We're putting a small humanoid robot into therapy rooms for autistic children, and I want the first ones with therapists as soon as we can build them. Plan on five a year. It stands on a table on fixed legs, shows eyes on a face screen and picture tasks on a touch screen in its chest, talks, listens, looks around and gestures. It doesn't walk or grip. Our software already runs on a 7 inch HDMI display for the face (165 x 100 mm outline) and a 9 inch HDMI touch display for the chest (208 x 140 mm), so build around those.

It should be white and friendly, under 900 mm tall and 500 mm wide with its arms down, and no more than 12 kg, so that one therapist can carry it. It looks 45° to each side at 60°/s and nods 20° down and 25° up at 45°/s. Each arm swings from 30° back to 120° forward and lifts 80° sideways, both at 60°/s, and the elbow bends to 90° at 90°/s, with a 50 g prop on the hand. Sessions last half an hour, indoors. Power comes from a 24 V, 180 W desktop adapter with a 5.5 x 2.5 mm plug.

Children will pull and lean on it. It has to survive 70 N on a hand in any direction and 100 N down on the head. Moving gaps that they can reach should stay under 5 mm or over 12 mm. Standing loose, it mustn't tip when someone pokes the chest screen with 10 N; where children lean on it, we can drill the table. An adult must be able to stop all movement with one press, even a 100 N blow, while the face stays on. Letting go of the stop mustn't start anything.

---

**What a child's pull does**

The hand pull sets the structure. An arm in proportion to this body is 292 mm from shoulder to fingertip, so 70 N gives 70 × 0.292 = 20.4 N m at the shoulder. A hobby servo stalls at 2.5 N m and gives way at 2.5 / 0.292 = 8.6 N. Bearings and hard stops must therefore take the abuse, and the motors only move the joints.

A raised hand can be 0.8 m above the table, which makes 56 N m at the feet. The rear pads lie roughly 90 mm behind the centre of mass. Ballast alone would need 56 / (9.81 × 0.09) = 63 kg, against a limit of 12 kg. So each foot gets a 4 mm steel plate of about 0.5 kg with two M6 threads, for bolts up through the table. Standing loose, it only has to resist the poke.

**A metal skeleton under nylon shells**

Shells could carry the legs alone. But 28 N m a leg, prised over the edge of a 76 mm deep ankle, pulls 28 / 0.067 = 420 N on one M3 insert, held in plastic for years. Instead a 20 mm square aluminium post runs from each foot plate to a hip plate, and sees 28,000 / 1,333 = 21 MPa. The leg shells are stacked round it and steady it through close square collars. Four 12 mm pillars on the hip plate carry a bent 3 mm aluminium bridge, which holds the neck and both shoulders. A strut ties its two cheeks together.

The shells are sintered PA12. Five sets a year don't justify moulds, and powder needs no supports under inner bosses, spigots and sockets. Walls are mostly 3 mm. Sintered lengths scatter by about 0.3 %, or 0.7 mm between the back cover's screws, so widely spaced M3 screws pass 4 mm holes.

**One turning unit for neck and shoulders**

With an arm raised sideways, the pull tilts the shoulder by 70 × 0.327 = 22.9 N m. On a bare 5.9 mm servo spline that is 22,900 / 20 = 1,150 MPa, which would break it. So a 25 x 41 x 8 four-point bearing in a turned aluminium seat carries the load. An aluminium spindle runs in it, and the servo drives the spindle through a disc horn. The ear screws are tightened last, where the horn has placed the servo, so it gives only torque. The same unit serves the neck turn and both shoulder swings. The swing ends where an arc on the shoulder bracket meets a screw head 34 mm from the axis, with 20.4 / 0.034 = 600 N.

**A shoulder with no slot for a finger**

The lift axis passes through the middle of a 94 mm ball that hides its servo. The arm has to leave the ball through a slot. A round rod of enough strength would be nearly 10 mm thick and need an 11 mm slot, just the size that traps a finger. I use two 3 mm steel blades on edge, in slots 4.6 mm wide.

With the arm straight, a sideways pull bends them by 70 × 0.263 = 18.4 N m. Their section modulus is 2 × 3 × 9.4² / 6 = 88 mm³, so the stress is 208 MPa. With the elbow half bent they are twisted too, and I estimate 320 MPa. S355 yields at 355 MPa. The blades are welded to a bent yoke of the same steel, which turns on two 20 mm aluminium trunnions in the nylon bracket.

The ball's middle stands 19 mm outside the spindle's flange. At 14 mm the elbow's inner lug would close to 10 mm from the torso, where the lift servo can press with 2.5 / 0.114 = 22 N. At 19 mm it hangs 15 mm off, and on the lift's lower stop 15 - 127 × sin 1° = 12.8 mm are left. The arm's top edge lies 8 mm below the lift axis. If it ran up to 3 mm above the axis, the raised arm would bring it within about 6 mm of the shoulder ring; as it is, it stays 13 mm off.

**An elbow that stays shut**

An open hinge would show gaps that change as it bends. A round knuckle over the servo fills the joint, and the forearm's socket turns on it with a constant 0.6 mm gap. The forearm's front is bevelled by 55°, so the bent elbow is an open V. The elbow's servo is limited to 0.6 N m, or 0.6 / 0.178 = 3.4 N at the fingertips.

Two 4 mm fins on the forearm run in 4.8 mm grooves and stop the joint at -3° and 93°.

**A nod drive that lives in the head**

A servo on the nod axis is 43 mm deep. With lugs and cheeks beside it, the neck would be about 100 mm wide. I put it 30 mm higher, inside the head, and drive through two brass gears of module 1 with 30 teeth. The neck stays 70 mm wide. A 6 mm stainless axle carries the head in two plain bushes. The neck post's foot is 12 mm thick: with 10 mm, the head would leave only 11 mm above the deck on its back stop, and with 12 mm it leaves 13 mm.

A 100 N push on the head's rear edge is about 11 N m, far beyond the servo. A nylon tooth 14 mm wide takes it against the neck post: 11 / 0.0128 = 860 N on 91 mm², or 9.5 MPa.

**Torque, axis by axis**

I allow a third of stall for long holds: 0.83 N m for the six larger servos and 0.37 N m for the elbows.

- Swing and lift, arm level: (0.16 × 0.09 + 0.12 × 0.209 + 0.05 × 0.292) × 9.81 = 0.53 N m.
- Elbow, forearm level: (0.12 × 0.095 + 0.05 × 0.178) × 9.81 = 0.20 N m.
- Nod, 25° back: 0.9 × 9.81 × 0.088 × sin 25° = 0.33 N m.
- Neck turn: only friction and the head's inertia.

The servos sit on a serial bus and report angle, load and temperature, so each move starts from where the joint really is.

**Power, stop and cables**

All eight servos stalled draw 6 × 2.6 + 2 × 1.15 = 17.9 A from a 6.8 V, 20 A converter. A separate 5 V converter feeds the computer, screens and sound. Both sit in a box behind the thighs, with the 24 V inlet and its switch.

The stop button stands on top of that box and is pressed downward. It opens a relay in the servo rail only, so the face stays on. The relay closes again only when a separate start button is pressed.

No cable shows on the limbs. The arm leads pass through the hollow spindles. The head's leads are one sleeved loom, tied at fork, neck post and board tray; it runs down a chute that turns with the neck.

**Building and mending it**

Legs, pelvis and torso are stacked first, then the hip frame and the board tray go in. The bridge is lowered in with both arms already on it, through slots in the torso that are open at the top. Neck, deck, head, power box and back cover follow.

With the back cover off, a neck-turn or shoulder-swing servo comes out by its four ear screws, and head or arm stays on. A lift or elbow servo means opening the arm.

**Check against the brief**

- Five a year: met; no piece needs a mould.
- Height and width: met, 809 mm at the worst head angle and about 430 mm with arms down.
- Mass: estimated at 8.5 kg. The leg shells may take it towards 10 kg, still under 12; to be weighed.
- Look and sound: the shells are white, only the knuckles grey. Two loudspeakers and a microphone are built in. Friendliness and hearing are to be tried with therapists.
- Screens: both fit as drawn, in pockets 0.6 mm larger than their 165 x 100 and 208 x 140 mm outlines. But 0.3 % scatter can take all 0.6 mm off the chest pocket's length, so it has to be widened.
- Ranges: met, with hard stops beyond each: turn 50° to each side, nod 23° down and 27° up, swing 34° back and 124° forward, lift 83°, elbow 93°. Speeds: to be tested.
- 50 g prop and half-hour sessions: torque to hold the weight met on every axis; lifting against the friction discs and sleeve named below, and heating, to be tested.
- Adapter: met, about 6.5 A of its 7.5 A with every servo stalled, and the inlet takes its 5.5 x 2.5 mm plug.
- 70 N on a hand: to be tested. The weak spots are the shoulder's steel blades, at an estimated 320 of 355 MPa, and the elbow's stop. 70 × 0.178 = 12.5 N m gives about 19 MPa if both fins share it, but 45 MPa if the smaller one takes it alone, close to the nylon's 48 MPa. Before release the fins need more bearing area, so that either holds alone, and the blades' stress at their welds has to be worked out.
- 100 N on the head: to be tested. On the back stop the tooth's 860 N returns through the axle, and I estimate up to 700 N on one bush, whose rated load has to be checked against it.
- 100 N on the stop: it won't tip the robot, as even the button's rim is only 21 mm behind the pads' edge (2.1 N m against about 7.5 N m from the weight). Strength to be tested.
- Stop and restart: partly met. The circuit cuts the drive of every joint and restarts nothing by itself, but raised arms still sink.
- 10 N poke: I estimate that it tips at 14 N on the screen's top edge (7.5 / 0.54) and at 16 to 17 N on its middle. With head and both arms back, 7.5 - 0.33 - 2 × 0.53 × sin 30° = 6.6 N m is left, or 12 N on the top edge; to be tested.
- Finger gaps: missed in places. The shoulder slots, the elbow's socket and inner lug, the raised arm's top edge and the head (13 mm above the deck even on its back stop) comply. But the elbow's V narrows to its root, so an elastic sleeve has to cover it; its cut and fastening have to be worked out, and its drag be tested. And under the shoulder the arm's inner edge closes on the ring as the arm comes down, where the lift servo can press with 2.5 / 0.051 = 49 N. That edge needs a cover or a wider gap.

There are no brakes. When the servo power is cut, the arms sink and the head tips forward or back. Limp joints are gentler on a child than locked ones, so swing, lift, elbow and nod need friction discs that just hold the weight and slip under a hand. Lifting then takes just over 2 × 0.53 = 1.06 N m of the larger servos' 2.5 and 2 × 0.20 = 0.40 N m of the elbow's 0.6; beyond a third of stall they cut out after 2 s, so lifts must be brisk and end with the servo eased onto its disc, and torque and heating have to be tested with discs and sleeve.

Where a disc fits into each joint, and how it is pressed, has to be worked out. The model that follows has neither the discs, nor the elbow's sleeve, nor the remedy under the shoulder. All of them hold up its release, because each spares a finger or makes the stop complete.

design.py (build123d, millimetres) builds the pieces and their assembly, and ends with product, the parts list, where each made piece names the folder of its shop programs. Its other words: bodies: what moves as one, the first standing still; joins: how the copies of a body hold; joints: a tree, each at 0 in the pose drawn; flexible: thin and springy; couples: gears, screws, belts and cables; cables: drawn only; order: each copy with the way it comes from, and how far; show: about six seconds of the product at work; planet: wheels on a carrier; yearly: how many are made in a year; spec: the ratings, loads, sizes and flows of such a product; turn: leaves its place by turning; drives: what moves each axis; tools: tool points with their payload. Part 1 of 5:

FILE: design.py
"""A child-sized therapy humanoid with a face screen and a chest screen: eight servo axes on fixed legs.

x is the robot's left, y its back, z up. The shells are sintered white nylon on an aluminium frame.
Joints and their stops are sized for a 70 N pull on a hand, 100 N down on the head or the stop button, and a servo's stall.
It stands free, and tips at about 14 N on its touch screen's top edge: where children lean on it, it is bolted down by the threads in its foot plates.
"""
import math
from collections import defaultdict, namedtuple
from functools import cache

from build123d import *


X, Y, Z = Vector(1, 0, 0), Vector(0, 1, 0), Vector(0, 0, 1)
UP = (Align.CENTER, Align.CENTER, Align.MIN)
DOWN = (Align.CENTER, Align.CENTER, Align.MAX)
CUT = Mode.SUBTRACT


def at(point, axis, x_dir=None):
    """A place whose z lies along axis."""
    return Location(Plane(origin=point, x_dir=x_dir, z_dir=axis))


def grid(a, b):
    """The four corners at plus and minus a and b."""
    return [(i * a, j * b) for i in (-1, 1) for j in (-1, 1)]


# A set of screws: their seats (the shank points to -z), and the grip from the seat to the piece that holds the thread.
Fixing = namedtuple("Fixing", "screw grip seats")

# ---------------------------------------------------------------- pose and ranges, in degrees
NOD_POSE = 25
SWING_POSE = {"left": 27, "right": 0}
TURN_RANGE, NOD_RANGE = (-45, 45), (-20, 25)
SWING_RANGE, LIFT_RANGE, ELBOW_RANGE = (-30, 120), (0, 80), (0, 90)
NOD_STOPS, SWING_STOPS, LIFT_STOPS, ELBOW_STOPS = (-23, 27), (-34, 124), (-1, 83), (-3, 93)  # hard stops, just beyond the ranges
SPEEDS = {"turn": 60, "nod": 45, "swing": 60, "lift": 60, "elbow": 90}  # a second

# ---------------------------------------------------------------- walls, fits and fasteners
WALL = 3
FIT = 0.3  # play a side between printed pieces
LEAD = 0.5  # lead-in of bores and spigots
SEAM = 0.8  # width and depth of a seam
M3_CLEAR, M3_HEAD_ROOM, M5_CLEAR = 3.4, 6.4, 5.5
M3_WIDE = 4  # clearance hole where the screws between two sintered pieces lie far apart
INSERT_D, INSERT_L, INSERT_HOLE_L, BOSS_D = 4, 5.7, 8, 9  # M3 heat-set insert
SMALL_INSERT_L, SMALL_INSERT_D, SMALL_CLEAR = 4, 3.5, 2.8  # M2.5 heat-set insert
SINK_D = 6.72  # ISO 10642 M3 head
TAP_DRILL, TAP_RUN_OUT = {3: 2.5, 4: 3.3, 5: 4.2, 6: 5}, 4  # a blind thread is drilled this much deeper
M5_HEAD_ROOM = 12
PEG_D, PEG_L, PEG_HOLE = 3.6, 2.2, 4  # pairs of pegs locate what is screwed to a flat face
RIB_T, RIB_H, GUARD_T = 2, 8, 2  # ribs of the lids; collars that keep cables off metal edges
EAR_PILOT, SPEAKER_PILOT = 2.8, 2.3  # for tapping screws 3.5 and 2.9
WASHER_D, WASHER_BORE, WASHER_T = 7, 3.2, 0.5  # ISO 7089 M3
TIE_W, TIE_T, TIE_HEAD = 2.5, 1, (3.6, 5, 4.7)
TIES = {"Cable tie": 8, "Lead tie": 5, "Loom tie": 9}  # one cable tie, drawn closed to these diameters round the leads and the bar of its eye
CORE_D, LEAD_SLEEVE, LOOM_SLEEVE = 1.3, 3, 7  # a servo lead's cores; braided sleeves of the elbow's lead and of the head's loom
EYE_GAP, EYE_BAR = 1.7, (2, 5, 9)  # from the bar to the wall; thickness, width and length of the bar
EYE_FOOT = TIES["Cable tie"] / 2 + EYE_GAP

# ---------------------------------------------------------------- serial bus servo in the standard 40 x 20 case, with a 25T disc horn
SERVO_L, SERVO_W, SERVO_NOSE = 40.4, 20, 10.1  # the output lies SERVO_NOSE from the case's near end
SERVO_UP, SERVO_DOWN = 10, 26.7  # case above and below the ears' underside
SERVO_MID = SERVO_NOSE - SERVO_L / 2
EAR_SPAN, EAR_T, EAR_HOLE = 54.5, 2.5, 4.4
EAR_HOLES = [(SERVO_MID + x, y) for x, y in grid(49.5 / 2, 10 / 2)]
SERVO_COLLAR_D, SERVO_COLLAR_H, SPLINE_D = 13, 1.6, 5.9
SERVO_LEAD = (SERVO_NOSE, 0, 4 - SERVO_DOWN)  # where the lead leaves the case
HORN_D, HORN_T, HORN_TOP, HORN_HUB_D, HORN_PCD = 20, 3, 16.6, 9, 14
HORN_HOLES = grid(HORN_PCD / 2 * math.sqrt(0.5), HORN_PCD / 2 * math.sqrt(0.5))
HORN_PILOT_D = HORN_D + 0.05  # turned recess that centres a horn
SERVO_PLAY, SERVO_FLOAT = 0.25, 0.5  # a side, in its window; more where the horn places the servo
MOUNT_T, MOUNT_RAIL, MOUNT_END = 8, 3.2, 9  # the plate that takes the ears: thickness, rim beside and beyond the case
LEAF_T, LEAF_W, LEAF_GAP, LEAF_L = 2, 18, 2, 35  # torque arm of lift and elbow: its section, its gap from the case, and its reach from the ears
SERVO_VOLTS, SERVO_STALL, ELBOW_STALL = 6.8, 2.5, 1.1  # V, N m; the elbow has a weaker servo in the same case
STALL_AMPS = {SERVO_STALL: 2.6, ELBOW_STALL: 1.15}
ELBOW_LIMIT = 0.6  # N m, the torque limit stored in the elbow's servo: 3.4 N at the fingertips
TAIL_EAR, NOSE_EAR = (Fixing("Tapping screw 3.5x9.5", EAR_T, [Pos(x, y, EAR_T) for x, y in holes]) for holes in (EAR_HOLES[:2], EAR_HOLES[2:]))
EARS_UNDER_PLATE = Fixing("Tapping screw 3.5x9.5", EAR_T, [at((x, y, 0), -Z) for x, y in EAR_HOLES])

# ---------------------------------------------------------------- flanged bushes
Bush = namedtuple("Bush", "bore outside length flange flange_t")
PIVOT_BUSH = Bush(4, 5.5, 4, 9.5, 0.75)  # of the nod's pinion

# ---------------------------------------------------------------- turning unit of neck and shoulders, in its servo's coordinates
# One four-point bearing takes weight, pull and tilt. It lies in a bored aluminium seat outside the bridge, clamped metal to metal;
# seat, bearing, spindle and circlip are put together on the bench. The housing inside the bridge only carries the servo.
# The horn is centred in the spindle's nose and has no centre screw. The servo's ear screws are tightened last, where the horn has placed it,
# so that it gives only torque; it comes out inside the torso by these four screws, with arm or head in place.
SHEET, BEND_R, YOKE_BEND_R = 3, 3, 6  # of bridge and yokes; the inside radius of the aluminium bridge, and of the S355 yokes
BEARING_BORE, BEARING_OD, BEARING_B, BEARING_BALL, BEARING_BALLS = 25, 41, 8, 4, 15
HORN_FLOAT = 0.5  # the horn stands this far short of home on its spline, so that the ear screws put no thrust on the servo's shaft
SPINDLE_Z = HORN_TOP + HORN_FLOAT
BEARING_Z = SPINDLE_Z + 21.5
BEARING_TOP = BEARING_Z + BEARING_B
CIRCLIP_T, CIRCLIP_B, CIRCLIP_LUG, CIRCLIP_GAP, CIRCLIP_HOLE = 1.2, 3, (4, 4.4), 4.2, 2  # DIN 471, 25 x 1.2
GROOVE_D, GROOVE_W, GROOVE_EDGE = 23.9, 1.3, 2  # DIN 471
SEAT_D, SEAT_BORE, SEAT_LIP, SEAT_PCD = 56, BEARING_OD + 0.01, 2, 48.6  # the bore is H7
SEAT_Z = BEARING_Z + 0.1  # the outer ring stands proud, so that the screws clamp it between the seat's lip and the sheet
SEAT_L = BEARING_TOP + SEAT_LIP - SEAT_Z
DOWEL_D, DOWEL_L, DOWEL_FIT_D, DOWEL_HOLE = 3, 10, 2.98, 3.2  # two, pressed half into the seat, place it on the sheet and the housing on it
HOUSING_D, HOUSING_FLOOR, HOUSING_BORE, HOUSING_FLANGE_T, HOUSING_TOP = 44, 11, 38, 5, BEARING_Z - SHEET
HOUSING_WINDOW, HOUSING_FLAT = (15, 12), 18.3  # the leads and their plugs pass the window
HOUSING_TIES = [at((0, side * (HOUSING_D / 2 + EYE_FOOT), 7), X, side * Y) for side in (-1, 1)]


def seat_circle(z, *angles):
    """Places on the seat's bolt circle that look toward the servo."""
    return [Rot(0, 0, angle) * at((SEAT_PCD / 2, 0, z), -Z) for angle in angles]


SEAT_FIX = Fixing("Button screw M3x10", SEAT_Z - HOUSING_TOP, seat_circle(HOUSING_TOP, 45, 135, 225, 315))
HOUSING_FIX = Fixing("Cap screw M3x16", SEAT_FIX.grip + HOUSING_FLANGE_T, seat_circle(HOUSING_TOP - HOUSING_FLANGE_T, 65, 115, 245, 295))
SEAT_DOWELS = seat_circle(SEAT_Z, 90, 270)
UNIT_EARS = Fixing("Cap screw M3x8", EAR_T + WASHER_T, [at((x, y, -WASHER_T), -Z) for x, y in EAR_HOLES])  # a hex key reaches them between the cheeks
SPINDLE_NOSE_D, SPINDLE_SHOULDER_D, SPINDLE_FLANGE_D, SPINDLE_BORE = 24.5, 28, 56, 20.5
SPINDLE_SEAT_D = BEARING_BORE - 0.01  # h6, as a thin ring wants it
SPINDLE_WEB, SPINDLE_FLANGE_T, SPINDLE_L, SPINDLE_MID_HOLE, SPINDLE_PILOT_L = 3, 5, 38, 6.5, 1.5
SPINDLE_PORT_D, SPINDLE_PORT_Z = 12.7, 10  # cross hole: a three-way XH plug, 11.3 across its corners, passes it; then the slit bush goes round the leads
GROOVE_Z = BEARING_Z - SPINDLE_Z - GROOVE_W
GROMMET_AT, GROMMET_BORE, GROMMET_L, GROMMET_FLANGE, GROMMET_BARB, GROMMET_SLIT = at((0, SPINDLE_NOSE_D / 2, SPINDLE_PORT_Z), Y, X), 9.5, 3.4, (14.3, 0.8), 0.35, 0.5
SPINDLE_PCD = 48
SPINDLE_HOLES = grid(SPINDLE_PCD / 2 * math.cos(math.radians(30)), SPINDLE_PCD / 2 * math.sin(math.radians(30)))
SPINDLE_FIX = Fixing("Cap screw M3x6", SPINDLE_WEB, [Pos(x, y, SPINDLE_WEB) for x, y in HORN_HOLES])
UNIT_L = SPINDLE_Z + SPINDLE_L  # from the servo's ears to the spindle's flange face
PILOT_D, PILOT_BORE, PILOT_H = SPINDLE_BORE - FIT, 15, 2.5  # spigot of what sits on a spindle

# ---------------------------------------------------------------- legs, about the foot of the leg post, x outward
LEG_X, LEG_Y = 98, 20
POST_W, POST_TAP_L = 20, 16
COLLAR_W, COLLAR_H = 30, 3  # square spigot round the post, between two shells
PAD_D, PAD_T = 20, 2
PADS = [(i * x, y) for i in (-1, 1) for x, y in ((28, -139), (35, 72))]  # at the very toe and heel
ANCHORS, ANCHOR_D, ANCHOR_CLEAR = [(0, -105), (0, 52)], 6, 8  # M6 in the foot plate, for bolts up through a table or plinth
SOLE_Z, SOLE_TOP, SOLE_CORNER, SOLE_EDGE = 1, 12, 14, 3.5
SOLE_HALF = [(37, -155), (62, -121), (55, 72), (44, 85)]
PLATE_HALF = [(28, -132), (45, -110), (42, 60), (36, 66)]  # steel foot plate
PLATE_Z, PLATE_T, PLATE_CORNER = 6, 4, 4
FOOT_Z = PLATE_Z + PLATE_T
FOOT_ROWS = [(FOOT_Z, [(31, -148), (55, -118), (49, 68), (40, 78)]), (39, [(45, -130), (52, -119), (47, 62), (38, 72)]), (51, [(39, -119), (43, -108), (39, 56), (32, 64)])]
INSTEP_ROWS = [(-118, 38, 34, 52), (-110, 39, 35, 56), (-99, 39, 35, 57), (-96, 42, 37, 59), (-64, 46, 39, 75), (-42, 44, 37, 80), (44, 37, 32, 80)]  # y, half width below and on top, height
INSTEP_Z, FOOT_BOSS_TOPS = 46, (60, 49)  # the second: of the screw bosses under toe and heel
ANKLE, ANKLE_Z = (54, 76), 97  # block inside the shin
SOLE_FIX = Fixing("Button screw M3x12", 6.8, [at((x, y, FOOT_Z - 6.8), -Z) for x in (-29, 29) for y in (-88, 46)])
POST_FOOT_FIX = Fixing("Button screw M5x16", PLATE_T, [at((0, 0, PLATE_Z), -Z)])
HEM_Z, KNEE_Z, THIGH_Z, PELVIS_Z, TORSO_Z = 53, 205, 272, 366, 381
LEG_CORNER = 9
# z, inner and outer side, front and back, then the cut at the inner front, outer front and back corners
SHIN_ROWS = [(HEM_Z, -59, 56, -76, 80, (26, 24), (30, 28), (14, 14)), (135, -58, 46, -72, 72, (20, 20), (24, 25), (14, 14)), (KNEE_Z, -60, 36, -64, 57, (16, 16), (17, 18), (12, 12))]
KNEE_ROWS = [SHIN_ROWS[-1], (THIGH_Z, -63, 28, -58, 58, (10, 9), (14, 11), (10, 10))]
THIGH_ROWS = [KNEE_ROWS[-1], (PELVIS_Z, -71, 21, -54, 52, (9, 8), (12, 9), (10, 10))]
HEM_ARCH = (-1.5, 55, 40)  # middle, half width and rise of the arch over the foot; it ends a wall's thickness short of the shin's sides
# Bulges beside the ankle: z, x of root and face, the root's front and back, the face's front and back
OUTER_BULGE = [(HEM_Z, 48, 77, -48, 72, -12, 58), (112, 42, 69, -46, 68, -14, 52), (135, 38, 45.5, -42, 62, -38, 58)]
INNER_BULGE = [(HEM_Z, -52, -80, -52, 70, -20, 54), (118, -52, -78, -50, 66, -24, 50), (135, -50, -57.5, -46, 62, -42, 58)]
SHIN_PLATE, SHIN_PLATE_PROUD, SHIN_PLATE_Z, SHIN_PLATE_RISE, SHIN_PLATE_SEAM = (-35, 19), 4, 141, 7, 188
KNEE_PAD, KNEE_PAD_X, KNEE_FLANK_X, KNEE_FLANK_STEP = (-91, -50, 26), (-51, 15), (-61, 28), 2  # front, back, radius; widths
# Rims beside the knee: x of root and face, front, back, bottom, top
KNEE_RIMS = [(24, 39, -88, 34, 214, 271), (-56, -70, -86, -18, 208, 264)]
KNEE_RIM_R, KNEE_RIM_W, KNEE_RIM_DEEP = 17, 7, 5
SHIN_SEAMS, THIGH_SEAMS = (101, 136), (THIGH_Z, 344)
THIGH_FIELD, THIGH_FIELD_R, THIGH_FIELD_DEEP = (-49, 7, 334), 16, 1  # sunk in the front, from the knee up: sides and top
THIGH_NOTCH, THIGH_NOTCH_X = [(-28, PELVIS_Z + 1), (3, 318), (26, PELVIS_Z + 1)], (19.3, 23.5)  # V on the outer side
STACK_PITCH = {ANKLE_Z: 29, KNEE_Z: 42, THIGH_Z: 29, PELVIS_Z: 42}  # screws before and behind the post, staggered for the driver
STACK_WINDOW, DRIVER_HOLE = (-40, 20, 56), 8  # x, width and length of the window


def stack_fix(z):
    """The two screws that hold a leg shell on the one below it"""
    return Fixing("Cap screw M3x8", WALL, [Pos(0, y, z + WALL) for y in (-STACK_PITCH[z], STACK_PITCH[z])])


# ---------------------------------------------------------------- pelvis and power box
PELVIS_W, PELVIS_FRONT, PELVIS_BACK, PELVIS_CUT = 119, -34, 73, (11, 9)
CROTCH_W, CROTCH_Z = 25, 347
BRIEF, BRIEF_PROUD = [(CROTCH_W + 3, CROTCH_Z), (106, 370), (106, TORSO_Z)], 3
BOX_W, BOX_FRONT, BOX_BACK, BOX_Z, BOX_TOP, BOX_R = 72, 82, 125, 188, 379, 6  # width and depth
BOX_SEAMS = (198, 232)
BOX_PAD = (58, 351)  # half width and bottom of the pad against the pelvis
BOX_PORT = (362, 24, 14)  # z, width and height of the cable way
BOX_FIX = Fixing("Cap screw M3x16", BOX_FRONT + 2 - PELVIS_BACK, [at((i * x, BOX_FRONT + 2, z), Y) for i in (-1, 1) for x, z in ((18.5, 356), (50, 373))])
BOX_PEGS = [at((x, PELVIS_BACK, 373), -Y) for x in (-36, 36)]
BOX_VENTS = (9, 10, 22)  # under the box: count, pitch, length
LID_RIBS, LID_RIB_END = (240, 340), 16  # heights of the cross ribs; the side ribs stop short of the corners
LID_FIX = Fixing("Button screw M3x8", WALL, [at((i * (BOX_W - 7), BOX_BACK + WALL, z), Y) for i in (-1, 1) for z in (BOX_Z + 7, BOX_TOP - 7)])
LID_VENTS = (-28, (262, 270, 278, 286, 294, 302, 310, 318), 50, 3.5)  # x, heights, length, width
PCB_T, STANDOFF = 1.6, 6
SERVO_SUPPLY, SERVO_SUPPLY_HOLES = (52, 66), grid(22, 29)
LOGIC_SUPPLY, LOGIC_SUPPLY_HOLES = (32, 62), grid(12, 27)
SERVO_SUPPLY_AT = at((-28, BOX_FRONT + WALL + STANDOFF, 290), Y, -X)
LOGIC_SUPPLY_AT = at((32, BOX_FRONT + WALL + STANDOFF, 290), Y, -X)
SUPPLIES = [("Servo supply", SERVO_SUPPLY_AT, SERVO_SUPPLY_HOLES), ("Logic supply", LOGIC_SUPPLY_AT, LOGIC_SUPPLY_HOLES)]
ROCKER_D, ROCKER_PANEL = 20, 2  # round rocker
# Stop and start buttons are pressed straight down, over the heels, so that a blow on them doesn't tip the robot
STOP_D, STOP_NUT_Z, STOP_AT = 16, -2, Pos(-34, 106, BOX_TOP)
START_D, START_CAP_D, START_TRAVEL, START_L, START_AT = 12, 8.5, 1.5, 14, Pos(34, 106, BOX_TOP)
INLET_AT, ROCKER_AT = at((0, BOX_BACK + WALL, 212), Y, -X), at((40, BOX_BACK + WALL, 214), Y, -X)
LID_TIE = at((20, BOX_BACK - EYE_FOOT, 262), Z, -Y)

# ---------------------------------------------------------------- panel socket for a 5.5 x 2.5 barrel plug
INLET_PIN = 2.45  # centre pin
INLET_MOUTH = 6.3  # opening for the plug
INLET_FLANGE = 13.8  # flange diameter
INLET_FLANGE_H = 2  # flange height
INLET_NECK = 12  # major diameter of the neck's thread
INLET_FLATS = 11  # across the neck's two flats
INLET_LEN = 14  # neck length behind the panel's front
INLET_DEEP = 10  # depth that the plug enters
INLET_PANEL = 2  # panel thickness as drawn
INLET_NUT = 14  # nut, across flats
INLET_NUT_H = 4.3  # nut height
INLET_TAGS = [[0, 0], [0, -4], [0, 4]]  # solder tags, as [x, y]: centre pin, sleeve, switch
INLET_TAG = [2.2, 0.4, 4.5]  # tag: width, thickness, length

# ---------------------------------------------------------------- torso
TORSO_W, TORSO_FRONT, TORSO_BACK, TORSO_TOP, TORSO_R = 128, -52, 80, 595, 4
AXIS_Y, SHOULDER_X, SHOULDER_Z, NOD_Z = 7, 149, 563, 640
RING_X = -19  # the back of the shoulder's ring, from the middle of its ball; it runs 2 clear of the torso, and the elbow's lug 15
SHOULDER_SLOT = 73  # behind the ring
BULGE_ROOT, BULGE_FACE, BULGE_DEEP = (124, 546, 30), (118, 563, 42), 12  # half width, bottom, corner radius
BULGE_CREASE = (TORSO_FRONT - 10, 560)
SIDE_SEAM_Z, SIDE_LEDGE = 489, (1.5, 14)  # the wall swells to a ledge under the seam: depth and height
SIDE_VENT, SIDE_VENT_SLOTS = (10, 403, 108, 10), (4, 25, 20, 3.5)  # y, z, length, height; count, pitch, length, height
SIDE_HOLES, SIDE_HOLE_D = [(-17, 428), (16, 429), (42, 424), (20, 438)], 4
WINDOW = (-89, 116, 402, 539)  # chest screen: right, left, bottom, top
FRAME_FRONT, FRAME_LIP, FRAME_TOP, FRAME_TAB_Z, FRAME_LEDGE_X, FRAME_EDGE = -70, 2.3, 545, 484, 78, 2.5
CHEST_GLASS = (WINDOW[1] - WINDOW[0] + 3, WINDOW[3] - WINDOW[2] + 3)
TAB_BLEND, LEDGE_BLEND, TAB_SEAM_Z, STILE_SEAMS = 8, 3.5, 456, (435, SIDE_SEAM_Z)
FRAME_POCKETS = [(-100, -78), (-62, 62), (78, 100)]  # in the back of its bottom rail
CHEST_T, CHEST_BOARD = 13, (120, 76, 9)
CHEST_PORT, FRAME_RIM = (150, 86), 4  # the frame's rim above the tab
CHEST_AT = at(((WINDOW[0] + WINDOW[1]) / 2, FRAME_FRONT + FRAME_LIP, (WINDOW[2] + WINDOW[3]) / 2), Y, -X)
FOAM_T, FOAM_GAP, FOAM_W = 4, 2.7, 8  # free and fitted thickness (squeezed by a third), width
FRAME_FIX = Fixing("Cap screw M3x8", WALL, [at((x, TORSO_FRONT + WALL, z), Y) for x, z in ((-108, 396), (-108, 470), (108, 394), (121.8, 530))])  # all in sight from the open back
FRAME_PEGS = [at((x, TORSO_FRONT, 391), Y) for x in (-70, 70)]
SPEAKER_W, SPEAKER_CONE, SPEAKER_HOLES, SPEAKER_FLANGE_T, SPEAKER_DEEP = 40, 34, grid(16.5, 16.5), 2, 18
SEAT_H, GRILLE = 6, (7, 5.5, 3.5)  # seats of fan and speakers on the back cover; count, pitch and width of the slots
SPEAKERS_AT = [at((x, TORSO_BACK - WALL - SEAT_H, 462), -Y, -X) for x in (-78, 78)]
SPEAKER_FIX = Fixing("Tapping screw 2.9x9.5", SPEAKER_FLANGE_T, [Pos(x, y, SPEAKER_FLANGE_T) for x, y in SPEAKER_HOLES])
COVER_RIBS = ((-40, 40), (425, 565))  # x of the upright ribs, z of the level ones
COVER_FIX = Fixing("Button screw M3x8", WALL, [at((i * (TORSO_W - 8), TORSO_BACK, z), Y) for i in (-1, 1) for z in (412, 578)])
FAN_W, FAN_T, FAN_BORE, FAN_HUB, FAN_BLADES, FAN_HOLES = 40, 10, 37.4, 21, 7, grid(16, 16)
FAN_AT = at((0, TORSO_BACK - WALL - SEAT_H, 510), -Y, X)
FAN_FIX = Fixing("Cap screw M3x16", FAN_T, [Pos(x, y, FAN_T) for x, y in FAN_HOLES])
COVER_TIE = at((-22, TORSO_BACK - WALL - EYE_FOOT, 408), Z, -Y)
DECK_Z, DECK_TOP = TORSO_TOP + 0.5, 624
DECK_ROWS = [(DECK_Z, [(124, TORSO_FRONT), (TORSO_W, -46), (TORSO_W, 74), (125, TORSO_BACK)]), (DECK_TOP, [(121, -31), (136, -8), (136, 22), (116, 60)])]
DECK_COLLAR, DECK_DISH = (96, 26, 56, 2.5), (124, 62, 1)  # ridge behind the neck: half width, front, back, height; the dish round the neck
COLLAR_CLEAR_R = 73  # the ridge leaves room for a finger under the fork's back
MIC_D, MIC_H, MIC_SLOTS = 9.7, 4.5, ((3, 14), (-2, 26))  # the slots' offsets and lengths
MIC_AT = at((-12, -39, 613.3), (0, TORSO_TOP - DECK_TOP, DECK_ROWS[1][1][0][1] - TORSO_FRONT), X)

# ---------------------------------------------------------------- frame and boards
HIP_Z, HIP_T, HIP_OUTLINE = TORSO_Z + WALL, 3, (116, -42, 64)
HIP_PORT = (0, 46, 36, 18)  # cable way: x, y, width, depth
HIP_WINDOWS = (-20, 76, 22)
HIP_FIX = Fixing("Cap screw M3x12", HIP_T + WALL, [Pos(x, y, HIP_Z + HIP_T) for x in (-52, 52) for y in (-20, 54)])
PILLAR_D, PILLAR_L, PILLAR_TAP_L = 12, 206, 12
PILLARS = [(x, AXIS_Y + y) for x, y in grid(70, 37)]
BRIDGE_Z = HIP_Z + HIP_T + PILLAR_L  # underside of its top
BRIDGE_X = SHOULDER_X + RING_X - (UNIT_L - HOUSING_TOP)  # inside of its cheeks
BRIDGE_CHEEK = 32  # half width, and reach below the shoulder axis
BRIDGE_HALF, BRIDGE_NOTCH = [(80, -45), (94, -BRIDGE_CHEEK), (94, BRIDGE_CHEEK), (80, 45)], [(-44, -45), (-30, -31), (-2, -31), (12, -45)]  # the notch clears the microphone
# A strut between the cheeks sets them square and takes the pull on an arm; the heads of its screws stop the swing.
STRUT_D, STRUT_L, STRUT_TAP_L, STRUT_OFF = 10, 2 * BRIDGE_X, 15, 24  # it lies this far before and below the shoulder axis
STRUT_AT = at((-BRIDGE_X, AXIS_Y - STRUT_OFF, SHOULDER_Z - STRUT_OFF), X)
STRUT_FIX = Fixing("Cap screw M5x16", SHEET, [STRUT_AT * Pos(0, 0, STRUT_L + SHEET), STRUT_AT * at((0, 0, -SHEET), -Z)])
POST_TOP_FIX = Fixing("Button screw M5x16", HIP_T, [Pos(x, LEG_Y, HIP_Z + HIP_T) for x in (-LEG_X, LEG_X)])
PILLAR_FOOT_FIX = Fixing("Button screw M5x12", HIP_T, [at((x, y, HIP_Z), -Z) for x, y in PILLARS])
PILLAR_TOP_FIX = Fixing("Button screw M5x12", SHEET, [Pos(x, y, BRIDGE_Z + SHEET) for x, y in PILLARS])
DECK_FIX = Fixing("Cap screw M3x10", 7, [Pos(x, AXIS_Y + y, BRIDGE_Z + SHEET + 7) for x, y in grid(68, 20)])
EARTH_T, EARTH_RING, EARTH_TAG = 0.8, 7, (4, 12)  # ring terminal: thickness, diameter, width and reach of its barrel
EARTH_AT = at((-42, AXIS_Y, BRIDGE_Z), -Z, -Y)
EARTH_FIX = Fixing("Button screw M3x8", EARTH_T + SHEET, [EARTH_AT * Pos(0, 0, EARTH_T)])
NUT_FLATS, NUT_H, NUT_RING = 5.5, 2.4, (5.2, 4)  # ISO 10511 M3
NECK_Z = BRIDGE_Z + UNIT_L - HOUSING_TOP  # the neck spindle's flange face
TRAY_W, TRAY_Y, TRAY_TOP = 80, 4, 522  # low enough to draw the neck's and the shoulders' servos
TRAY_FOOT, TRAY_EAR, TRAY_GUSSET = (-7, 30), 11, 60  # the foot's front and back, and its reach beyond the gussets; their height behind
TRAY_WINDOWS = [(-64, -8, 406, 476), (29, 67, 462, 506), (21, 69, 398, 448)]  # air passes behind the boards
TRAY_FIX = Fixing("Cap screw M3x6", WALL, [Pos(side * (TRAY_W + 6), TRAY_Y + 5, HIP_Z + HIP_T + WALL) for side in (-1, 1)])
TRAY_PEGS = [at((x, TRAY_Y - 6, HIP_Z + HIP_T), -Z) for x in (-45, 45)]
BOARD, BOARD_R, BOARD_HOLES, BOARD_HOLE_D = (92, 92), 3, grid(41.5, 41.5), 3.2
BOARD_AT = at((-29, TRAY_Y + WALL + STANDOFF, 441), Y, -X)
SERVO_PLUGS = [(-38.5 + 11 * k, 32) for k in range(8)]  # middles of the board's sockets
CHANNELS = ["left elbow", "left lift", "left swing", "nod", "turn", "right swing", "right lift", "right elbow"]
POWER_PLUG, STOP_PLUG, BUS_PLUG, FRAME_PAD = (22, -38), (-25, -39), (-22, 41), (28, 41)
COMPUTER, COMPUTER_HOLES = (85, 56), [(x - 10, y) for x, y in grid(29, 24.5)]  # holes on 58 x 49, M2.5
COMPUTER_AT = at((48, TRAY_Y + WALL + STANDOFF, 476), Y, -Z)  # power and HDMI sockets look to the left, USB down: straight plugs have 45 of room
FAN_PINS, SOUND_PINS = -30.3, 11.6  # along the computer's 40-pin header: 5 V and ground on pins 4 and 6; I2S on 35 to 40, its clock wire on 12
AMPLIFIER, AMPLIFIER_HOLES = (30, 46), [(-11, -19), (11, 19)]
AMPLIFIER_AT = at((-50, TRAY_Y + WALL + STANDOFF, 505), Y, Z)


def board_fix(holes, screw="Button screw M3x6"):
    return Fixing(screw, PCB_T, [Pos(x, y, PCB_T) for x, y in holes])


# ---------------------------------------------------------------- neck and head, about the nod axis
LUG_R, WIDE_LUG, NARROW_LUG = 16, (-20, 0), (10, 20)
TURNTABLE_D, TURNTABLE_T = 74, 12
NECK_FIX = Fixing("Cap screw M3x10", 5, [Pos(y, x, NECK_Z - NOD_Z + 5) for x, y in SPINDLE_HOLES])
TURN_STOP_R, TURN_STOP_W, TURN_STOP_H = 43, 8, 5  # a tab on the post meets two pegs under the deck 5 degrees beyond the range
TURN_STOP_ANGLE = TURN_RANGE[1] + 5 + math.degrees(math.asin(TURN_STOP_W / TURN_STOP_R))
AXLE_D, AXLE_L, AXLE_TAP_L, AXLE_HOLE = 6, 55, 8, 6.1  # bright h9 bar, through both lugs and the gear
AXLE_BUSH, AXLE_BUSH_X = Bush(AXLE_D, 8, 6, 12, 1), 26
AXLE_ENDS = [at((0, 0, 0), side * X) for side in (-1, 1)]
AXLE_FIX = Fixing("Button screw M4x6", 0, [end * Pos(0, 0, AXLE_L / 2) for end in AXLE_ENDS])
GEAR_MODULE, GEAR_TEETH, GEAR_W, PINION_W, GEAR_BORE, GEAR_BACKLASH = 1, 30, 6, 7, AXLE_D + 0.03, 0.08
GEAR_CENTRES = GEAR_MODULE * GEAR_TEETH  # axle and pinion run in bushes whose seats are reamed in one jig; the servo is tightened where the pinion places it
PINION_PILOT_L, JOURNAL_D, JOURNAL_L, JOURNAL_POST_R = 1, PIVOT_BUSH.bore - 0.02, 4.5, 7  # the pinion's recess for the horn, and its journal
GEAR_X, GEAR_BOSS_D, GEAR_HOLES = NARROW_LUG[0] - 1, 26, [(0, -9.5), (0, 9.5)]  # a boss keeps the pinion off the lug
GEAR_AT = Rot(-NOD_POSE, 0, 0) * at((GEAR_X - GEAR_W, 0, 0), X, Z)  # a tooth points at the pinion
GEAR_FIX = Fixing("Cap screw M3x12", 6, [GEAR_AT * Pos(x, y, GEAR_W + 6) for x, y in GEAR_HOLES])
NOD_SERVO_AT, NOD_MOUNT_T = at((GEAR_X - PINION_PILOT_L + HORN_TOP, 0, GEAR_CENTRES), -X, -Y), 7
JOURNAL_END = at((GEAR_X - PINION_W - JOURNAL_L, 0, GEAR_CENTRES), -X)  # its bush's flange lies here
PINION_FIX = Fixing("Countersunk screw M3x10", PINION_W - PINION_PILOT_L, [Pos(x, y, PINION_W - PINION_PILOT_L) for x, y in HORN_HOLES])
CHEEK_X, CHEEK_R, CHEEK_BOSS = (20.5, 29), 12.5, (19, 35)  # inner and outer face; the boss's diameter and face
HOOD_ANGLES = (48, 56)  # the fork hugs the lugs this far before and behind the mesh, so that no finger is drawn in
# The nod's stop is a tooth under the hood, in a pocket of the wide lug: its sides, the radius of its tip, and its flanks' angles behind the upright
TOOTH_X, TOOTH_R, TOOTH_ANGLES = (-17, -3), 9.5, (-5, 21)
FORK_Z, FORK_TOP, FORK_Y, FORK_FILLET = 17.5, 21, (-20, 41), 5
WING_T, WING_RIB, WING_RIB_Y = 4.5, (3, 27), 16  # the wings shut the head's floor, so that no finger reaches the pinion; thickness and top of the ribs, and the place of the rear one
VAULT_X, VAULT_Z = 50, 40  # between the ribs each wing slopes up from its strip to a hollow beside the neck
# The head's loom is sleeved, and tied to fork, neck post and tray, so that it slides nowhere. It crosses the nod axis against the left cheek,
# goes down a chute that turns with the post, and takes up the turn in a bow that hangs inside the torso
FORK_CABLE, FORK_CABLE_D, CABLE_FLARE = (40, -14.5), 20, 1.5  # a micro-HDMI plug passes beside the servo
LOOM_X, BOSS_GAP = 36, [(-4.5, -11), (16, -11), (5, 0), (1, 11), (-16, 11), (-4.5, 0)]  # the left boss is parted for the loom
CHUTE_R, CHUTE_ANGLE, CHUTE_SWEEP, CHUTE_Z = 33.6, 6, TURN_RANGE[1] + 8, -53  # where it stands, half the bridge's slot, and its lower end
CHUTE_BORE, CHUTE_D, CHUTE_SLIT, CHUTE_PLAY = LOOM_SLEEVE + 0.4, LOOM_SLEEVE + 4.4, 4.5, 0.7  # the loom is pressed in through the slit
CHUTE_AT, DECK_BORE = Rot(0, 0, CHUTE_ANGLE) * Pos(CHUTE_R, 0), TURNTABLE_D + 3
FORK_TIE = at((LOOM_X, -20.8, 38), Z, Y)
CHUTE_TIE = CHUTE_AT * at((0, -EYE_BAR[0] / 2, CHUTE_Z - TIE_HEAD[2] / 2 - FIT), Z, Y)
TRAY_TIE, TRAY_ARM = Pos(43, 40, 518) * Rot(-15, 0, 0) * at((0, 0, 0), -Y, -X), ((49.2, 55), 45.5, (519.5, 527.5))  # the arm's sides, end, underside and top
CRADLE_X, CRADLE_Z = 46, 14  # end and underside of the beam under the servo's tail
STRIP_X, STRIP_Y, STRIP_Z, STRIP_T = (77, 95), (-30, 31), 13, 4
NAPE_Y, FORK_NAPE_Y = 26, 31  # from here back, housing and fork rise to lie level with the deck at the nod's stop, 13 clear of it
HEAD_FIX = Fixing("Countersunk screw M3x8", STRIP_T, [at((x, y, STRIP_Z), -Z) for x in (-86, 86) for y in (-21, 0, 21)])
FACE_Y, HEAD_SPLIT, HEAD_BACK = -45, -32, 56
# y, half width, bottom, top, cut at the lower and upper corners
HEAD_ROWS = [(FACE_Y, 94, 27, 159, (1.5, 4), (2, 2)), (HEAD_SPLIT, 109, 14, 163, (13, 41), (13, 24)), (32, 109, 14, 163, (13, 41), (13, 24)), (HEAD_BACK, 92, 29, 142, (10, 14), (12, 12))]
FACE_X, FACE_Z, FACE_WINDOW, FACE_WALL = -2, 97, (157, 90), 2.5
FACE_PANEL, FACE_BOARD = (165, 100, 5), (96, 56, 8)  # 7 inch panel; its driver board
FACE_AT = at((FACE_X, FACE_Y + FACE_WALL, FACE_Z), Y, -X)
RETAINER_Z, RETAINER_X, RETAINER_EAR = FACE_PANEL[2] + FOAM_GAP, 88, 55  # the ears hold the long sides against the foam
RETAINER_HOLES = [*grid(RETAINER_X, 25), (0, -RETAINER_EAR), (0, RETAINER_EAR)]
RETAINER_FIX = Fixing("Button screw M3x8", WALL, [Pos(x, y, RETAINER_Z + WALL) for x, y in RETAINER_HOLES])
BEZEL_FIX = Fixing("Cap screw M3x10", 5, [at((x, HEAD_SPLIT + 5, z), Y) for x in (-66, 66) for z in (38, 155)])
BEZEL_LIP = (2, 3)  # spigot in the housing: thickness, length
CHIN_GROOVES, CHIN_GROOVE_DEEP, CHIN_SEAM_X = [[(27, 26), (30, 26), (20, 41), (17, 41)], [(26, 36), (87, 36), (87, 39), (24, 39)]], 1.2, 27.5  # the seam runs on under the chin
CHIN_POCKETS = [(-58, -10, 28, 43), (6, 58, 28, 43)]  # in the bezel's back
HEAD_BUMP = [(-104, 54), (-113, 58), (-113, 102), (-104, 108)], (-34, -10)  # outline and depth
HEAD_RAIL, HEAD_RAIL_X = (20, 2), 82  # raised strips along the top
HEAD_PANEL, HEAD_PANEL_DEEP = (-20, 24, 62, 135), 1.2  # sunk field on the left side
HEAD_PORTS = [(-24, 71, 7, 11), (-14, 71, 8, 4), (10, 132, 16, 4)]  # y, z, length, height
HEAD_DIMPLE, BEZEL_SEAM_Z = (-22, 49, 2.5), 78  # y, z and diameter, on the cut corners; a seam across the bezel's sides

# ---------------------------------------------------------------- arm, about the middle of the shoulder ball, x outward
BALL_R, RING_R, CAP_Z, BALL_GAP = 47, 51, 4, 0.8
DISC_R = RING_R - WALL - FIT
CUP_STEP = (18, -22, 1.2, 4)  # field under the cap's edge: it starts at this y, reaches down to this z, and is a smaller sphere set lower
BRACKET_FIX = Fixing("Countersunk screw M3x8", WALL, [at((RING_X + WALL, y, z), X) for y, z in SPINDLE_HOLES])
SWING_STOP = (29, 35.5, 15.8)  # arc on the bracket's back, whose hollow ends meet the strut's screw: inner and outer radius, length
BRACKET_RING = 10.5  # the arc goes on all round at this height, which stiffens the disc under its cheeks
YOKE_SPAN, YOKE_R, YOKE_DROP = 54.6, 10.2, 26  # inside width, radius of the legs, axis to the inside of its back
# The yoke turns on two trunnions in the bracket's cheeks, which also stop the lift; the servo only turns it
TRUNNION_BORE, TRUNNION_L, SPIGOT_BORE, SPIGOT_L = 20, 6, 8, 2.8  # both bores are reamed; the spigot centres the trunnion in the yoke's leg
TRUNNION_D, SPIGOT_D = TRUNNION_BORE - 0.1, SPIGOT_BORE - 0.05
TRUNNIONS_AT = [at((0, side * (YOKE_SPAN / 2 + SHEET), 0), side * Y, -Z) for side in (-1, 1)]  # the first is on the horn's side
TRUNNION_FIXES = [Fixing(screw, grip, [place * Pos(x, y, TRUNNION_L) for x, y in HORN_HOLES])
                  for place, screw, grip in zip(TRUNNIONS_AT, ("Button screw M3x12", "Button screw M3x10"), (TRUNNION_L + SHEET, TRUNNION_L))]
LIFT_CHEEK = [(RING_X, -30), (8, -15), (21, -7), (30, 5), (30, 16), (10, 35), (RING_X, 35)]  # x and z
LIFT_CHEEK_Y, LIFT_STOP_R = (24, YOKE_SPAN / 2 + SHEET + FIT + TRUNNION_L), 14  # it is this thick above the yoke, whose legs meet it beyond this radius
# Cup and cap come off from outside: the cup by two screws under its ring, then the cap by two that the cup hides.
CAP_FOOT, CAP_FOOT_W = 2.4, 9
CAP_FIX = Fixing("Countersunk screw M3x8", CAP_FOOT, [at((15, side * (LIFT_CHEEK_Y[1] + CAP_FOOT), -1), side * Y) for side in (-1, 1)])
CUP_FIX, CUP_BOSS_L = Fixing("Cap screw M3x8", WALL, [at((-7, y, -42), -Z) for y in (-14, 14)]), 7.5
# Two blades, edge on, carry the arm through two slots in the ball that are too narrow for a finger; the tongue joins them inside the arm
BLADE_X, BLADE_PLAY, TONGUE_W, TONGUE_Z = (0.8, YOKE_R), 0.8, 13, (-78, -52.5)  # the slots are 4.6 wide; the tongue's seams are welded on the flush side, and dressed
BLADE_WELD, WELD_ROOM = 2.3, 1.5  # leg of the TIG fillets at the yoke, along both faces of each blade; other pieces keep this far from them
TONGUE_X, SLOT_Y = BLADE_X[1] - SHEET, TONGUE_W / 2 + SHEET + BLADE_PLAY
BLADES_AT = [at((0, y, 0), -Y, X) for y in (-TONGUE_W / 2, TONGUE_W / 2 + SHEET)]
TONGUE_AT = at((TONGUE_X, 0, 0), X, Y)
BAND_R, BAND_TOP, BAND_TANG = 40, 16, (-7, 4, -43.5)  # the cap's band between the slots: inside and top; end, half width and underside of its tang
LIFT_SERVO_AT = at((0, HORN_TOP - YOKE_SPAN / 2, 0), -Y, -Z)
LEAD_CHANNEL = (0.5, 8.5, -22)  # across the bracket's disc: from y, to y, down to z
TONGUE_HOLES = (-58, -72)
TONGUE_FIX = Fixing("Button screw M3x8", SHEET, [at((TONGUE_X + SHEET, 0, z), X) for z in TONGUE_HOLES])
# The elbow's lead passes the slot shut in a guide on one blade's edge, its cores in a row. From a tie on the guide to one on the bracket it is sleeved,
# and arches over the lift axis, where the yoke never comes
GUIDE_T, GUIDE_WALL, GUIDE_GROOVE, GUIDE_LUG = 5, 0.9, 1.5, 2.7  # the lug lies between the blades, below their welds
GUIDE_Y, GUIDE_Z = ((TONGUE_W + SHEET) / 2, 18.5), (-55, -28.5)  # the groove's two ends
GUIDE_FIX = Fixing("Button screw M3x8", GUIDE_T, [at((YOKE_R + GUIDE_T, 0, sum(TONGUE_HOLES) / 2), X)])
GUIDE_LEAN, GUIDE_REACH = 40, 6  # the tie leans outward, which widens the arch, and lies this far from the groove's end
GUIDE_TIE = Pos(YOKE_R + GUIDE_T / 2, GUIDE_Y[1] - EYE_BAR[0] / 2, GUIDE_Z[1]) * Rot(0, GUIDE_LEAN, 0) * at((0, 0, GUIDE_REACH), Z, Y)
BRACKET_TIE = at((-6.8, 20, -3.5), Z, X)  # its eye stands on a pad
ELBOW_Z, ARM_RIDGE, ARM_CORNER = -114, 24, 6
ARM_TOP = -8  # the shell ends here, so that the raised arm leaves room for a finger before the shoulder's ring
# z, inner and outer side, half depth at the inner side, at the ridge and at the outer side
ARM_ROWS = [(3, -2, 49.6, 22, 25, 11), (-16, -2, 52.5, 24, 27, 11.5), (-35, -2, 56.5, 24, 27, 12), (-54, -2, 60, 20, 22.5, 12), (-73, -2, 59.5, 18.5, 21.3, 12), (-92, -2, 58, 18.5, 20.8, 12), (-107, -2, 57.2, 18, 20.4, 12), (-122, -2, 56.6, 18, 20.2, 12)]
ARM_HEM = [(-10, 7), (27, 7), (49, 0), (70, 0)]  # in front, above the elbow's axis; behind, it is level with the axis
DELTOID, DELTOID_PROUD = [(27, 10), (27, -36), (52, -60), (70, -56), (70, 10)], 1.2  # pointed plate on the outer side
ARM_DIMPLE, ARM_SLOT = (46, -101, 2.5), (-3, -72, 8, 3)  # x, z and diameter in front; y, z, length and width on the outer side
INNER_EAR, OUTER_EAR, EAR_R, EAR_NOTCH = (0.5, 5.5), (49.5, 56.5), 12.5, 9  # the hems are notched this high over the ears
# A round knuckle fills the elbow from hem to hem, and the forearm's socket turns on it, so that no gap opens or closes
SOCKET, ELBOW_GAP, KNUCKLE_WALL = [(INNER_EAR[1], 21.6), (ARM_HEM[1][0], 21.6), (OUTER_EAR[0], 16.1)], 0.6, 1.2  # x and radius
SOCKET_LIP, SHROUD_R, SHROUD_ANGLE = 50, 17, 110  # the socket reaches this far back, and the inner ear's shroud this far forward, in degrees
CROOK_Y, CROOK_ANGLE = -9, 55
KNUCKLE_WAY_X, POWDER_HOLES, POWDER_D = (35.8, 47.6), [(21, 4), (42, 3)], 8  # the servo's lead runs inside the knuckle; holes in the socket
# The elbow's stops: two fins of the forearm run in grooves of the knuckle, too narrow for a finger, and butt on solid heels at both hems
FINS, FIN_W, FIN_R, FIN_PLAY, FIN_FOOT = [(10.4, 21), (32.1, 19.7)], 4, 15.8, 0.4, (15.5, -48)  # x and outer radius; y and z where they run out
HEEL_X, HEEL_Y, HEEL_H = (INNER_EAR[1], 35), SERVO_W / 2 + MOUNT_RAIL, 19
INNER_LUG, OUTER_LUG, ELBOW_LUG_R, LUG_STRAP = (-6, 0), (57, 66), 15.5, (20, -84)
LUG_RECESS, LUG_PEG_D, LUG_PEG_L, PEG_DIMPLE = (22, 3), 12, 8.5, (3, 1.5)  # the forearm's peg stands in the outer lug's recess; diameters and depths
EAR_HUB_D, EAR_HUB_L = 23, 4.5  # runs in the inner lug
ELBOW_SERVO_AT = at((INNER_EAR[1] + HORN_TOP, 0, ELBOW_Z), -X, -Z)
ARM_SPLIT = INNER_EAR[1] + HORN_TOP
ARM_BOSS_D, ARM_SPIGOT, ARM_COLLAR = 7.4, 1, 0.8  # the inner half's bosses enter collars on the outer half's
ARM_FIX = Fixing("Cap screw M3x25", 20, [at((ARM_SPLIT + ARM_SPIGOT - 20, y, z), -X) for y in (-14, 14) for z in (-62, -90)])
YOKE_PAD = (21, -82, -52.5)  # half width, bottom and top of the tongue's pad
FOREARM_FIX = Fixing("Cap screw M3x6", 3, [at((INNER_EAR[1] - 3, y, z), -X) for y, z in HORN_HOLES])
FOREARM_ROWS = [(-21.5, 0, 59, 16, 20, 13), (-43, 0.5, 59, 16, 20, 13), (-65, 3, 57.5, 15.5, 19, 13), (-86, 7, 55, 14.5, 17.5, 13), (-106, 10.5, 53, 13.5, 14.6, 12.8)]
FLUTE_R, FLUTE_DEPTHS = 25, (1.4, 1.4, 1.4, 1, -0.5)  # hollow along the forearm's outer side, row by row
HAND = [(11.5, -101), (13, -140), (14, -158), (25, -158), (26, -113), (45, -113), (46, -153), (41, -166), (43, -178), (53, -178), (59.5, -155), (59, -121), (52, -101)]
HAND_T, HAND_CORNER, HAND_EDGE, CROTCH_R = 32, 4.5, 2.5, 9
WRIST_T, PALM_Z, WRIST_SEAM_X = 25, -118, 34  # the hand thickens from the wrist to the palm; a seam runs round the wrist from here outward
FINGER_GAP, FINGER_ROOT, THUMB_BACK = 6, -122, 2
FINGERTIP = (48, 0, -178)


# ================================================================ features that many pieces share
def both_sides(half):
    """A symmetric outline from the corners of its +x half."""
    return [*half, *((-x, y) for x, y in reversed(half))]

def inset(points, d):
    """The corners of an outline, moved so that each side lies d further in."""
    turn = math.copysign(1, sum(a[0] * b[1] - a[1] * b[0] for a, b in zip(points, points[1:] + points[:1])))
    moved = []
    for a, b, c in zip(points[-1:] + points[:-1], points, points[1:] + points[:1]):
        u, v = (Vector(b) - Vector(a)).normalized(), (Vector(c) - Vector(b)).normalized()
        k = turn * d / (1 + u.dot(v))
        moved.append((b[0] - k * (u.Y + v.Y), b[1] + k * (u.X + v.X)))
    return moved


def outline(plane, points, radius=0, wall=0):
    """A sketch of a polygon with round corners, or of the room inside it."""
    with BuildSketch(plane) as sketch:
        with BuildLine():
            Polyline(*inset(list(points), wall), close=True)
        make_face()
        if radius > wall:
            fillet(sketch.vertices(), radius - wall)
    return sketch.sketch


def rectangle(u0, u1, v0, v1):
    return [(u0, v0), (u1, v0), (u1, v1), (u0, v1)]


def plane_x(x):
    """Across x: the sketch's axes are y and z."""
    return Plane.YZ.offset(x)


def plane_y(y):
    """Across y: the sketch's axes are x and z."""
    return Plane.XZ.offset(-y)


def plane_z(z):
    return Plane.XY.offset(z)


def sector(x, angles, radius):
    """A wedge across x, between two angles that count from +z toward +y."""
    steps = [math.radians(angles[0] + (angles[1] - angles[0]) * k / 4) for k in range(5)]
    return outline(plane_x(x), [(0, 0), *((radius * math.sin(a), radius * math.cos(a)) for a in steps)])


def block(xs, ys, zs, mode=Mode.ADD):
    with Locations((sum(xs) / 2, sum(ys) / 2, sum(zs) / 2)):
        Box(*(abs(b - a) for a, b in (xs, ys, zs)), mode=mode)


def rods(places, d, z0, z1, mode=Mode.ADD):
    """A boss or a bore along the z of each place."""
    with Locations(*(place * Pos(0, 0, min(z0, z1)) for place in places)):
        Cylinder(d / 2, abs(z1 - z0), align=UP, mode=mode)


def lead_ins(places, d, z=0):
    """Chamfers the mouth of each bore, which opens toward the +z of its place."""
    with Locations(*(place * Pos(0, 0, z) for place in places)):
        Cone(d / 2 - 0.1, d / 2 + LEAD, LEAD + 0.1, align=DOWN, mode=CUT)


def cable_way(place, d, z0, z1):
    """A bore for the head's loom, flared at both ends."""
    r = d / 2
    with BuildSketch(Plane(place * Rot(90, 0, 0))) as half:
        with BuildLine():
            Polyline((r + CABLE_FLARE, z0), (0, z0), (0, z1), (r + CABLE_FLARE, z1))
            RadiusArc((r + CABLE_FLARE, z1), (r, z1 - CABLE_FLARE), -CABLE_FLARE)
            Line((r, z1 - CABLE_FLARE), (r, z0 + CABLE_FLARE))
            RadiusArc((r, z0 + CABLE_FLARE), (r + CABLE_FLARE, z0), -CABLE_FLARE)
        make_face()
    revolve(half.sketch, Axis(place.position, Z), mode=CUT)


def placed(place, fix):
    return fix._replace(seats=[place * seat for seat in fix.seats])


def singly(fix):
    return [fix._replace(seats=[seat]) for seat in fix.seats]


def mouths(fix):
    """Where the screws of a fixing enter their threads."""
    return [seat * Pos(0, 0, -fix.grip) for seat in fix.seats]


def screw_holes(fix, head_room=0, d=M3_CLEAR):
    rods(fix.seats, d, 0, -fix.grip, CUT)
    if head_room:
        rods(fix.seats, M3_HEAD_ROOM, 0, head_room, CUT)
    if fix.screw.startswith("Countersunk"):
        with Locations(*fix.seats):
            Cone(M3_CLEAR / 2, SINK_D / 2, (SINK_D - M3_CLEAR) / 2, align=DOWN, mode=CUT)


def insert_bosses(fix, length=INSERT_HOLE_L + 2, d=BOSS_D):
    rods(mouths(fix), d, 0, -length)


def insert_holes(fix, depth=INSERT_HOLE_L):
    rods(mouths(fix), SMALL_INSERT_D if "M2.5" in fix.screw else INSERT_D, 0, -depth, CUT)


def bush_seats(places, bush, z):
    """Reamed H7 after sintering; the bush's flange lies at z."""
    rods(places, bush.outside, 0.1, z, CUT)
    lead_ins(places, bush.outside, z)


def tie_eye(place, kind="Cable tie"):
    """A bar on two feet for a cable tie: the leads run along the z of place, and the wall lies at its -x."""
    (thick, width, length), r = EYE_BAR, TIES[kind] / 2
    with BuildPart() as eye:
        with Locations(place * Pos(thick - r, 0, 0)):
            Box(EYE_GAP + 2 * thick, width, length, align=(Align.MAX, Align.CENTER, Align.CENTER))
        with BuildSketch(Plane(place)) as strap:
            Rectangle(2 * (r + EYE_GAP), 2 * (r + EYE_GAP))
            Circle(r, mode=CUT)
        extrude(strap.sketch, TIE_W / 2 + 0.5, both=True, mode=CUT)
    return eye.part


def pegs(places, d=PEG_D, length=PEG_L):
    """A chamfered peg along the z of each place."""
    rods(places, d, 0, length - LEAD)
    with Locations(*(place * Pos(0, 0, length - LEAD) for place in places)):
        Cone(d / 2, d / 2 - LEAD, LEAD, align=UP)


def servo_window(place, z0, z1, play=SERVO_PLAY):
    with Locations(place * Pos(SERVO_MID, 0, z0)):
        Box(SERVO_L + 2 * play, SERVO_W + 2 * play, z1 - z0, align=UP, mode=CUT)


def torque_arm(place):
    """A pad for the tail ear of a servo that hangs on its horn. Its leaf takes the torque and yields to all else, so that no load on the joint reaches the spline."""
    tail, corner = SERVO_MID - SERVO_L / 2, (Align.MAX, Align.CENTER, Align.MAX)
    with Locations(place * Pos(tail - SERVO_FLOAT, 0)):
        Box(MOUNT_END - SERVO_FLOAT, LEAF_W, MOUNT_T, align=corner)
    with Locations(place * Pos(tail - LEAF_GAP, 0)):
        Box(LEAF_T, LEAF_W, LEAF_L, align=corner)
    rods(mouths(placed(place, TAIL_EAR)), EAR_PILOT, 0, -MOUNT_T, CUT)


def mirrored(piece):
    with BuildPart() as other:
        mirror(piece, about=Plane.YZ)
    return other.part


# ================================================================ legs
def leg_outline(rows, z, wall=0):
    """The section of a leg shell at the height z."""
    low, high = next((a, b) for a, b in zip(rows, rows[1:]) if z <= b[0])
    share = (z - low[0]) / (high[0] - low[0])
    corners = []
    for _, x0, x1, y0, y1, (a, b), (c, d), (e, f) in (low, high):
        corners.append([(x0, y0 + b), (x0 + a, y0), (x1 - c, y0), (x1, y0 + d), (x1, y1 - f), (x1 - e, y1), (x0 + e, y1), (x0, y1 - f)])
    return outline(plane_z(z), [(p[0] + share * (q[0] - p[0]), p[1] + share * (q[1] - p[1])) for p, q in zip(*corners)], LEG_CORNER, wall)


def leg_seam(rows, z):
    with BuildPart() as groove:
        extrude(leg_outline(rows, z, -1), SEAM, Z)
        extrude(leg_outline(rows, z, SEAM), SEAM, Z, mode=CUT)
    return groove.part


def leg_top(z):
    """Spigot and inserts for the shell above."""
    loft([outline(plane_z(z + h), rectangle(-COLLAR_W / 2, COLLAR_W / 2, -COLLAR_W / 2, COLLAR_W / 2), wall=d) for h, d in ((0, 0), (COLLAR_H - 1, 0), (COLLAR_H, 1))], ruled=True)
    insert_bosses(stack_fix(z))
    insert_holes(stack_fix(z))
    block(*[(-POST_W / 2 - FIT, POST_W / 2 + FIT)] * 2, (z - 2 * WALL, z + COLLAR_H), CUT)


def leg_floor(z, x=0, y=0):
    """Socket and screw holes for the shell below."""
    half = COLLAR_W / 2 + FIT
    block((x - half, x + half), (y - half, y + half), (z, z + WALL), CUT)
    screw_holes(placed(Pos(x, y), stack_fix(z)))


def leg_windows(z0, z1):
    """Lightens the bulkheads, lets the powder out and the driver in."""
    rods(stack_fix(z0).seats, DRIVER_HOLE, 0, z1 - z0, CUT)
    x, width, length = STACK_WINDOW
    extrude(outline(plane_z(z0), rectangle(x - width / 2, x + width / 2, -length / 2, length / 2), 8), z1 - z0, Z, mode=CUT)


@cache
def make_sole():
    with BuildPart() as sole:
        extrude(outline(plane_z(SOLE_Z), both_sides(SOLE_HALF), SOLE_CORNER), SOLE_TOP - SOLE_Z, Z)
        fillet(sole.edges().group_by(Axis.Z)[-1], SOLE_EDGE)
        fillet(sole.edges().group_by(Axis.Z)[0], SOLE_EDGE / 2)
        extrude(outline(plane_z(FOOT_Z), inset(both_sides(FOOT_ROWS[0][1]), -FIT)), SOLE_TOP, Z, mode=CUT)  # the foot stands inside the rim
        extrude(outline(plane_z(PLATE_Z), both_sides(PLATE_HALF), PLATE_CORNER, -FIT), SOLE_TOP, Z, mode=CUT)
        screw_holes(SOLE_FIX, head_room=WALL)
        rods([Pos()], M5_HEAD_ROOM, SOLE_Z, PLATE_Z, CUT)
        rods([Pos(x, y) for x, y in ANCHORS], ANCHOR_CLEAR, SOLE_Z, PLATE_Z, CUT)
        rods([Pos(x, y) for x, y in PADS], PAD_D + 2 * FIT, SOLE_Z, PAD_T, CUT)
    return sole.part


def foot_plate_flat():
    with BuildSketch() as flat:
        add(outline(Plane.XY, both_sides(PLATE_HALF), PLATE_CORNER))
        Circle(M5_CLEAR / 2, mode=CUT)
        with Locations(*((seat.position.X, seat.position.Y) for seat in SOLE_FIX.seats)):
            Circle(PLATE_T / 2, mode=CUT)
    return flat.sketch


@cache
def make_foot_plate():
    with BuildPart() as plate:
        extrude(foot_plate_flat(), PLATE_T, Z)
        rods([Pos(x, y) for x, y in ANCHORS], ANCHOR_D, 0, PLATE_T, CUT)  # M6
    return plate.part


@cache
def make_leg_post():
    length = HIP_Z - FOOT_Z
    with BuildPart() as post:
        Box(POST_W, POST_W, length, align=UP)
        rods([at((0, 0, 0), -Z), Pos(0, 0, length)], 5, 0, -POST_TAP_L, CUT)  # M5
        rods([at((0, 0, 0), -Z), Pos(0, 0, length)], TAP_DRILL[5], -POST_TAP_L, -POST_TAP_L - TAP_RUN_OUT, CUT)
    return post.part
